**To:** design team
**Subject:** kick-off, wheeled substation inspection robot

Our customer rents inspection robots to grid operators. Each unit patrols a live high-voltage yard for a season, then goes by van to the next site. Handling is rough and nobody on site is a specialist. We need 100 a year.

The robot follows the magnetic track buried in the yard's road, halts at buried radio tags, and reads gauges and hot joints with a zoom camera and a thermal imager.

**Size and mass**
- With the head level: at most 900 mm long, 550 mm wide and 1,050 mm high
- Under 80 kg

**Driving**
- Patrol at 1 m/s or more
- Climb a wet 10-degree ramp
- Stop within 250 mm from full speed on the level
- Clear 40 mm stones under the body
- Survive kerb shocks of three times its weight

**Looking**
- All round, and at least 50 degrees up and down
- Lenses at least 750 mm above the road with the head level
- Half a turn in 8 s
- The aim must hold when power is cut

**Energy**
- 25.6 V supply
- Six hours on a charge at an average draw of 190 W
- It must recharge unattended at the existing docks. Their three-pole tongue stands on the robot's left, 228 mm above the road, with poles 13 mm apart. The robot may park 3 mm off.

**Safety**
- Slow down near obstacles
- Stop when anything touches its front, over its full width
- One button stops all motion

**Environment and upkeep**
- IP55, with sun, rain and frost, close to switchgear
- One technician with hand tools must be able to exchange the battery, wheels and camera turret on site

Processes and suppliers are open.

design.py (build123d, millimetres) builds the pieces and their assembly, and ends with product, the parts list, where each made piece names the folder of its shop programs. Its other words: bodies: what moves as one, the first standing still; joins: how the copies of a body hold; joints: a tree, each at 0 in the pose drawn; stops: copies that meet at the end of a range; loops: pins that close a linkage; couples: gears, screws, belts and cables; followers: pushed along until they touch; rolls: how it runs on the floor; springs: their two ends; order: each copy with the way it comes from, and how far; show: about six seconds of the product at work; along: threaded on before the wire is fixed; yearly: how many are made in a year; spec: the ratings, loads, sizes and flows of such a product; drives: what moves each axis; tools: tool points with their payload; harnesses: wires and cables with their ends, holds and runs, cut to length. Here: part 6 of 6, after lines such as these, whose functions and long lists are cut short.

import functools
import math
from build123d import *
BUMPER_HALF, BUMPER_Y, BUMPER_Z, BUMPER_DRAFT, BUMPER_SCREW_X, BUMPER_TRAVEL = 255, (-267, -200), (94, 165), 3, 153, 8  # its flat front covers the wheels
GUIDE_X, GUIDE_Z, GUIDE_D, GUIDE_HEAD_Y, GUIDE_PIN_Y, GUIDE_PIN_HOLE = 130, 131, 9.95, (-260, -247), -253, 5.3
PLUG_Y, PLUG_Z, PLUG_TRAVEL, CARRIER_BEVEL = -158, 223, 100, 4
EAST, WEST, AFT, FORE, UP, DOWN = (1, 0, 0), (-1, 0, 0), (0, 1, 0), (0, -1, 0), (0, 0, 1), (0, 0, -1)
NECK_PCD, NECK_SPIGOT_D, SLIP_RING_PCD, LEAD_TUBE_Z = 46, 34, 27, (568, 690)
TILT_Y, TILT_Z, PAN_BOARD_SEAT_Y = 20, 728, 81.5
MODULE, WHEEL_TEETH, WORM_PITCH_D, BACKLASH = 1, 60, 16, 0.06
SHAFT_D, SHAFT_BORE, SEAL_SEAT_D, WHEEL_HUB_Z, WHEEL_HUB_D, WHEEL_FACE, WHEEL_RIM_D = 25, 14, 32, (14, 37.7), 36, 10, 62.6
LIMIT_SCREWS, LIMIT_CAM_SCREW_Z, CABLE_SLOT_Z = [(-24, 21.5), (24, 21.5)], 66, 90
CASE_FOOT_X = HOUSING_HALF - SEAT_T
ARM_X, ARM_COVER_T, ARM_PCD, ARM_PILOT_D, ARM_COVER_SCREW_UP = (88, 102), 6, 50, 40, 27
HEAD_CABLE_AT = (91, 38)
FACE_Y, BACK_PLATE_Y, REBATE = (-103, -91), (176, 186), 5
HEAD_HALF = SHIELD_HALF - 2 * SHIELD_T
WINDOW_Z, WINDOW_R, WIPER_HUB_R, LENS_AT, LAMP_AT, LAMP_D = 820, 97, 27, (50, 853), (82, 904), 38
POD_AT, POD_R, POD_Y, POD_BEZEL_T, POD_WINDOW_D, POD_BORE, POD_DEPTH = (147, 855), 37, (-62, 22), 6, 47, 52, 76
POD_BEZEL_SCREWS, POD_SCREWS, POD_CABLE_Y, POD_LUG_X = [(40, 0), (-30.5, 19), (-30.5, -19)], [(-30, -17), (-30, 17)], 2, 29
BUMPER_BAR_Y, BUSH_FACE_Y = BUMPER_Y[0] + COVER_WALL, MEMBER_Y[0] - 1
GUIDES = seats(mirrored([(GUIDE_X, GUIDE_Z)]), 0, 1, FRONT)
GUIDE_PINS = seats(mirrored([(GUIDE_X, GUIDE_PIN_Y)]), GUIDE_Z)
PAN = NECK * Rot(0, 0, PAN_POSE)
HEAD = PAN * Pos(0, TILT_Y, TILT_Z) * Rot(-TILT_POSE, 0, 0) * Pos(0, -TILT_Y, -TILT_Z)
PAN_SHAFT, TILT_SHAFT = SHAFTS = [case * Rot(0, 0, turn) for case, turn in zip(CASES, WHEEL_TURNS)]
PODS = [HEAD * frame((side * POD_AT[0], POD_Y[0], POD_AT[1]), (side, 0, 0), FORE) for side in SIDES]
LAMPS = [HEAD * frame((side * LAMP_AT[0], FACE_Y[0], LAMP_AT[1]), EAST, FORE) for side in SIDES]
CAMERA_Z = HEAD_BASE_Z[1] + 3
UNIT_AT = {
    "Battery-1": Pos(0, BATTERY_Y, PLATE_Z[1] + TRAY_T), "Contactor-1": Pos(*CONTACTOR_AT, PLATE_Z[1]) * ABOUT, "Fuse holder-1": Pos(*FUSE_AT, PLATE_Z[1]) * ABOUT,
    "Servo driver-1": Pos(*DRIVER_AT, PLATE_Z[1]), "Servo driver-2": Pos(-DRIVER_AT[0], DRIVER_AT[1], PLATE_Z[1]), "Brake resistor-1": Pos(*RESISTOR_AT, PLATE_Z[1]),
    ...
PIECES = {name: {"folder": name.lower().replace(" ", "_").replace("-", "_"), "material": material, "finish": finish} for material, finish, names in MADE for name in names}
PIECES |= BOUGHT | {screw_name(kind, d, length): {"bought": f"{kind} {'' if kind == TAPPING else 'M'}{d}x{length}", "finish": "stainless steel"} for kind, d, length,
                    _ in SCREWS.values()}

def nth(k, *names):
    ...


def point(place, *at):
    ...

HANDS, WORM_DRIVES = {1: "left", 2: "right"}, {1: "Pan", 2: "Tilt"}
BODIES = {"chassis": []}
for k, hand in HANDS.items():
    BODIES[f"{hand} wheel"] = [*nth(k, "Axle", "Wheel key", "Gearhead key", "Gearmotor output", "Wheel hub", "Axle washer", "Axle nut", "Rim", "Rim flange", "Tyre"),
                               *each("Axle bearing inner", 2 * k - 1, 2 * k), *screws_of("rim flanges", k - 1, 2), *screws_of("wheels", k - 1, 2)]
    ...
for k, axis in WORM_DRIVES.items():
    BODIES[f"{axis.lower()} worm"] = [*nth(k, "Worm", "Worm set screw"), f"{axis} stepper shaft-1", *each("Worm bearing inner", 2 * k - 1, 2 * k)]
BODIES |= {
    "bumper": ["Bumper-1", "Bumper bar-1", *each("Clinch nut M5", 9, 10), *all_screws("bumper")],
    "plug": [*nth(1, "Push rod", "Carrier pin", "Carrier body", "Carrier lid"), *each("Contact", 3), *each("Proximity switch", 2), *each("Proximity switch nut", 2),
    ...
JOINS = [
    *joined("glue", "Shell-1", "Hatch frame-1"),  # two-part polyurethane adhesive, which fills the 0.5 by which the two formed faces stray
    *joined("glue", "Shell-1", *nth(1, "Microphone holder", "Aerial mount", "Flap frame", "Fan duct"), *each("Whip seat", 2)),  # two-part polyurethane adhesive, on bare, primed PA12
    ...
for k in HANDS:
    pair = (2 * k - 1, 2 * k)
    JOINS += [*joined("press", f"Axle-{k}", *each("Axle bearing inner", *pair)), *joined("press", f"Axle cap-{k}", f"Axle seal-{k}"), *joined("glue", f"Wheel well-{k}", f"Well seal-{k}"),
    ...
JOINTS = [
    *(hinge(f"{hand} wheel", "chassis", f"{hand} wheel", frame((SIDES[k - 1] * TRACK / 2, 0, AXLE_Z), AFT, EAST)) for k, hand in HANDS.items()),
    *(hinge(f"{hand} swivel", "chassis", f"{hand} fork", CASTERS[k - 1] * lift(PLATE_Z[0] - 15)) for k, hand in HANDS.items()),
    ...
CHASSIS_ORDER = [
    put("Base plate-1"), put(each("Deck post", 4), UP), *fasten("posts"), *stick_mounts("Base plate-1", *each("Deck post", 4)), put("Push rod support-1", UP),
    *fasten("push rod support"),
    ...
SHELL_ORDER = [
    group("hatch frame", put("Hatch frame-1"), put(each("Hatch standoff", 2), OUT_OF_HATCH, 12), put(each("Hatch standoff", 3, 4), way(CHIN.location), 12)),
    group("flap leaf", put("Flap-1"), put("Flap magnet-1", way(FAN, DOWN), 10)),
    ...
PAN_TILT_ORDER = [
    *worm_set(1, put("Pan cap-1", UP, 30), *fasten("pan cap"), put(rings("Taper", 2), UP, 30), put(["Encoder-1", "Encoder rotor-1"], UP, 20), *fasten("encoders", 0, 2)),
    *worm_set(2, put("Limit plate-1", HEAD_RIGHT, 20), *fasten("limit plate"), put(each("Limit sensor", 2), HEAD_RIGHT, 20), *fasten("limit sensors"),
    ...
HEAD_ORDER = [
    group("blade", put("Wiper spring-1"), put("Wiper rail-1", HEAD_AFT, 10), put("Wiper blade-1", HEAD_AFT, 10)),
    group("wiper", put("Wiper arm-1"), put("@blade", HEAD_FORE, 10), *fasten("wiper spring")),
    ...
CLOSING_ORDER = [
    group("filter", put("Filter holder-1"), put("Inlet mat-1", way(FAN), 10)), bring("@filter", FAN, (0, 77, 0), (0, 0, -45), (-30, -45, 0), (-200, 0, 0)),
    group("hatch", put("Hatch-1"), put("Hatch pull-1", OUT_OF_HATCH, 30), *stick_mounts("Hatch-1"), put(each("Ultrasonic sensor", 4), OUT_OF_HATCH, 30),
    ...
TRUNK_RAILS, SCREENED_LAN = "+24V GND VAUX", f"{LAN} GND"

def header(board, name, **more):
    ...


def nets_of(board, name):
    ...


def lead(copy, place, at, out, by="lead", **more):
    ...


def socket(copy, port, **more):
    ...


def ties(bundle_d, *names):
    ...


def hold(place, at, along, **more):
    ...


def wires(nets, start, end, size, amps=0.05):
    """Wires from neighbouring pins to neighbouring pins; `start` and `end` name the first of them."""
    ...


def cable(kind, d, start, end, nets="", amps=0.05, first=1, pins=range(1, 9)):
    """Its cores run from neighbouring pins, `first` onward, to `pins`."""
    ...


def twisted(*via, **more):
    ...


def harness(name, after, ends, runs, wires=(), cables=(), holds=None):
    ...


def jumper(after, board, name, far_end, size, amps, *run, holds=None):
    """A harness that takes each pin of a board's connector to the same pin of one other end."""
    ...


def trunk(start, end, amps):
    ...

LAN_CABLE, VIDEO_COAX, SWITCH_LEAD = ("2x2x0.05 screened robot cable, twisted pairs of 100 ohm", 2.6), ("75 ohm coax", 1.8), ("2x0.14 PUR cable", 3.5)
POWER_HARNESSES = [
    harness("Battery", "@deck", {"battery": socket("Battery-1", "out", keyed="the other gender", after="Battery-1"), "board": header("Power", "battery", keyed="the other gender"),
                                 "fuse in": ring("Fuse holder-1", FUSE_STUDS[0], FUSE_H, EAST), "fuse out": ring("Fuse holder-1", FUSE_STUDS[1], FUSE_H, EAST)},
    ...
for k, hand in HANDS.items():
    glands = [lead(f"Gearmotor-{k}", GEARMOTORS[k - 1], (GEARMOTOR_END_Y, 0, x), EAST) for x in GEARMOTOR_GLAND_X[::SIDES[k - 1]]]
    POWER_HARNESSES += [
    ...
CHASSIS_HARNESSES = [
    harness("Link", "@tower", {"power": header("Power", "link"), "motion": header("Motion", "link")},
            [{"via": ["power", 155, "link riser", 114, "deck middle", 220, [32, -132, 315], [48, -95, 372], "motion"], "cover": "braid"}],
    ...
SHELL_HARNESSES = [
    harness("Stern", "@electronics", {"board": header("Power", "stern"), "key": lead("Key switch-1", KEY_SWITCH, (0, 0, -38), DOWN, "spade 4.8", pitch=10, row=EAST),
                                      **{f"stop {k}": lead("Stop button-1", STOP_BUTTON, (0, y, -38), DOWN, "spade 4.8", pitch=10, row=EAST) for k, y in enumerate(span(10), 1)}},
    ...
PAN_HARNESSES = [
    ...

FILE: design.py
    harness("Tilt", "Head board-1", {"pan": header("Pan-tilt", "head"), "lan": header("Pan-tilt", "head lan"), "head": header("Head", "trunk", fitted_in_place=True),
                                     "camera": socket("Zoom camera-1", "lan", fitted_in_place=True)},
            [twisted("pan", 85, "bracket", 132, point(PAN, -22, -45, 692), point(PAN, -42, -28, 718), "shaft"), ["lan", 85, "bracket"],
             twisted("shaft", 185, *(point(HEAD, x, TILT_Y + y, TILT_Z + z) for x, y, z in ((5, 0, 0), (CASE_FOOT_X, 0, 0), (ARM_X[0] + 8, 7, 20))), "arm"),
             twisted("arm", 38, "fork", 110, "head"), ["fork", 95, point(HEAD, 76, 66, 860), "camera"]],
            trunk("pan", "head", 1.4), [cable(*LAN_CABLE, "lan", "camera", SCREENED_LAN)],
            {"bracket": hold(PAN, (-11.3, -16, LEAD_TUBE_Z[1] - 3), FORE, tie="Tube bracket-1"),
             "shaft": hold(TILT_SHAFT, (-SHAFT_D / 2, 0, CABLE_SLOT_Z + 4), (-1, 0, 1), tie="Tilt shaft-1"),  # aslant, where it leaves the slot
             "arm": hold(HEAD, (ARM_X[0] + 5.3, HEAD_CABLE_AT[1], TILT_Z + 60), UP, by="glue", on="Side arm-1"), "fork": hold(HEAD, (*HEAD_CABLE_AT, CAMERA_Z + 3), UP)}),
]
HEAD_HARNESSES = [
    jumper("Head board-1", "Head", "camera", socket("Zoom camera-1", "supply", keyed="labelled sleeve"), "AWG24", 0.5, 105),
    jumper("Head board-1", "Head", "illuminator", lead("Illuminator-1", UNIT_AT["Illuminator-1"], (15, 18, 44), AFT), "AWG24", 0.25, 115),
    jumper("Head board-1", "Head", "heater", lead("Heater-1", UNIT_AT["Heater-1"], (6, 12, 27), AFT), "AWG22 silicone", 0.45, 50),
    harness("Face", "Head board-1", {**{name: header("Head", name) for name in ("lamp 1", "lamp 2", "wiper")},
                                     "motor": lead("Wiper motor-1", HEAD, (0, FACE_Y[1] + 44, WINDOW_Z + 5), AFT),
                                     **{f"{hand} lamp": lead(f"Head lamp-{k}", LAMPS[k - 1], (0, 0, -32), DOWN) for k, hand in HANDS.items()}},
            [*([f"{hand} lamp", 110, "face"] for hand in HANDS.values()), ["face", 140, "optics"], ["motor", 75, point(HEAD, 0, -10, CAMERA_Z + 12), "optics"],
             *(["optics", 80, name] for name in ("lamp 1", "lamp 2", "wiper"))],
            [*(wire for k, hand in HANDS.items() for wire in wires("+24V LAMPS", f"{hand} lamp.1", f"lamp {k}.1", "AWG24", 0.1)),
             *wires(nets_of("Head", "wiper"), "motor.1", "wiper.1", "AWG26", 0.3)], holds=ties(4, "face", "optics")),
    harness("Head board to thermal", "@hood", {"board": header("Head", "thermal"), "unit": lead("Thermal imager-1", PODS[0], (0, 0, -44), DOWN), "camera": socket("Zoom camera-1", "video")},
            [twisted("board", 105, "hood left", 110, point(HEAD, HEAD_HALF, POD_CABLE_Y, POD_AT[1]), "unit"), ["hood left", 70, "camera"]],
            wires(nets_of("Head", "thermal"), "board.1", "unit.1", "AWG26", 0.4), [cable(*VIDEO_COAX, "unit", "camera", "VIDEO VIDEO_SCREEN", first=5)], ties(3.3, "hood left")),
    jumper("@hood", "Head", "spot", lead("Spot lamp-1", PODS[1], (0, 0, -40), DOWN), "AWG24", 0.2, 110, "hood right", 110, point(HEAD, -HEAD_HALF, POD_CABLE_Y, POD_AT[1]),
           holds=ties(2.8, "hood right")),
]

product = {
    "name": "Wheeled substation inspection robot",
    "yearly": 100,
    "pieces": PIECES,
    "bodies": BODIES,
    "joins": JOINS,
    "joints": JOINTS,
    "loops": [{"between": ["bumper", "guide 2"], "type": "slot", "at": point(GUIDE_PINS[1]), "axis": UP, "along": EAST}],
    "stops": [*({"joint": f"bumper {k}", "at": 0, "between": [f"Guide clip-{k}", "Cross member-1"]} for k in HANDS),
              *({"joint": f"bumper {k}", "at": BUMPER_TRAVEL, "between": nth(k, "Bumper guide", "Guide bush")} for k in HANDS),
              {"joint": "flap", "at": 0, "between": ["Flap-1", "Flap frame-1"]}],
    "springs": [{"copy": f"Bumper spring-{k}", "from": ["chassis", point(guide, 0, 0, BUSH_FACE_Y)], "to": [f"guide {k}", point(guide, 0, 0, GUIDE_HEAD_Y[1])]}
                for k, guide in enumerate(GUIDES, 1)],
    "couples": [{"follows": "pan worm", "drive": "pan", "ratio": WHEEL_TEETH, "between": ["Worm-1", "Worm wheel-1"]},
                {"follows": "tilt worm", "drive": "tilt", "ratio": -WHEEL_TEETH, "between": ["Worm-2", "Worm wheel-2"]}],
    "followers": [{"joint": "flap", "between": ["Flap-1", "Carrier lid-1"], "toward": -1},
                  *({"joint": f"plunger {k}", "between": [f"Bumper switch plunger-{k}", "Bumper bar-1"], "toward": -1} for k in HANDS)],
    "drives": [
        # 0.64 N m, and 1.5 at the driver's 25 A, x 30 x 0.8; a slope of 15 degrees asks 10 N m of each wheel. The drivers and the spring brakes both brake with 15 N m
        # at most: 3.7 m/s2, or 195 from 1.2 m/s, on any slope short of what lifts the tail (4.3 m/s2, with the mass centre 145 behind the axle and 327 high).
        # Uphill the tyres need a friction of 0.56 at 15 degrees, and 0.41 at 12.
        *({"joint": f"{hand} wheel", "by": nth(k, "Gearmotor", "Gearmotor output"), "rated": 15, "peak": 36, "speed": 600, "brake": True} for k, hand in HANDS.items()),
        # ground worms of 60:1 at an efficiency of 0.4, which lock themselves; the head asks 7.5 N m at 60 degrees down, seals and speeding up 0.7 more
        {"joint": "pan", "by": ["Pan stepper-1", "Pan stepper shaft-1"], "rated": 7, "peak": 10, "speed": 30},  # at 1.14 A: 0.30 N m running, 0.43 holding
        # at 1.49 A: 0.29 N m running and 0.39 holding, x 4 x 0.87 = 1.0 and 1.35 at the worm; rated for cold, stale grease, at an efficiency of 0.25
        {"joint": "tilt", "by": ["Tilt stepper-1", "Tilt stepper shaft-1"], "rated": 15, "peak": 20, "speed": 15},
        {"joint": "wiper", "by": ["Wiper motor-1", "Wiper shaft-1"], "rated": 0.4, "peak": 1, "speed": 180},
        {"joint": "plug", "by": ["Push rod case-1", "Push rod-1"], "rated": 150, "peak": 200, "speed": 10}],
    "tools": [{"on": "Zoom camera-1", "at": point(HEAD, LENS_AT[0], FACE_Y[0], LENS_AT[1]), "payload_kg": 0}],
    "rolls": {"along": FORE, "wheels": [[f"{hand} {joint}", f"{piece}-{k}"] for joint, piece in (("wheel", "Tyre"), ("caster", "Caster wheel")) for k, hand in HANDS.items()]},
    "harnesses": POWER_HARNESSES + CHASSIS_HARNESSES + SHELL_HARNESSES + PAN_HARNESSES + HEAD_HARNESSES,
    "order": CHASSIS_ORDER + SHELL_ORDER + PAN_TILT_ORDER + HEAD_ORDER + CLOSING_ORDER,
    "show": [{"move": {"roll": 500}, "seconds": 1.5}, {"move": {"pan": -70, "tilt": 45}, "seconds": 1.2}, {"move": {"wiper": 175}, "seconds": 0.5},
             {"move": {"pan": 110, "tilt": -25, "wiper": 0}, "seconds": 1.5}, {"move": {"pan": 0, "tilt": 0, "roll": 0}, "seconds": 1.5},
             {"move": {"plug": PLUG_TRAVEL}, "seconds": 0.8}, {"move": {"plug": 0}, "seconds": 0.6}],
    "spec": {"size": [509, 815, 950], "grams": 70000, "volts": 25.6, "watts": 190, "run_hours": 6, "ip": 55, "hot": {"Heater-1": 70}},
}
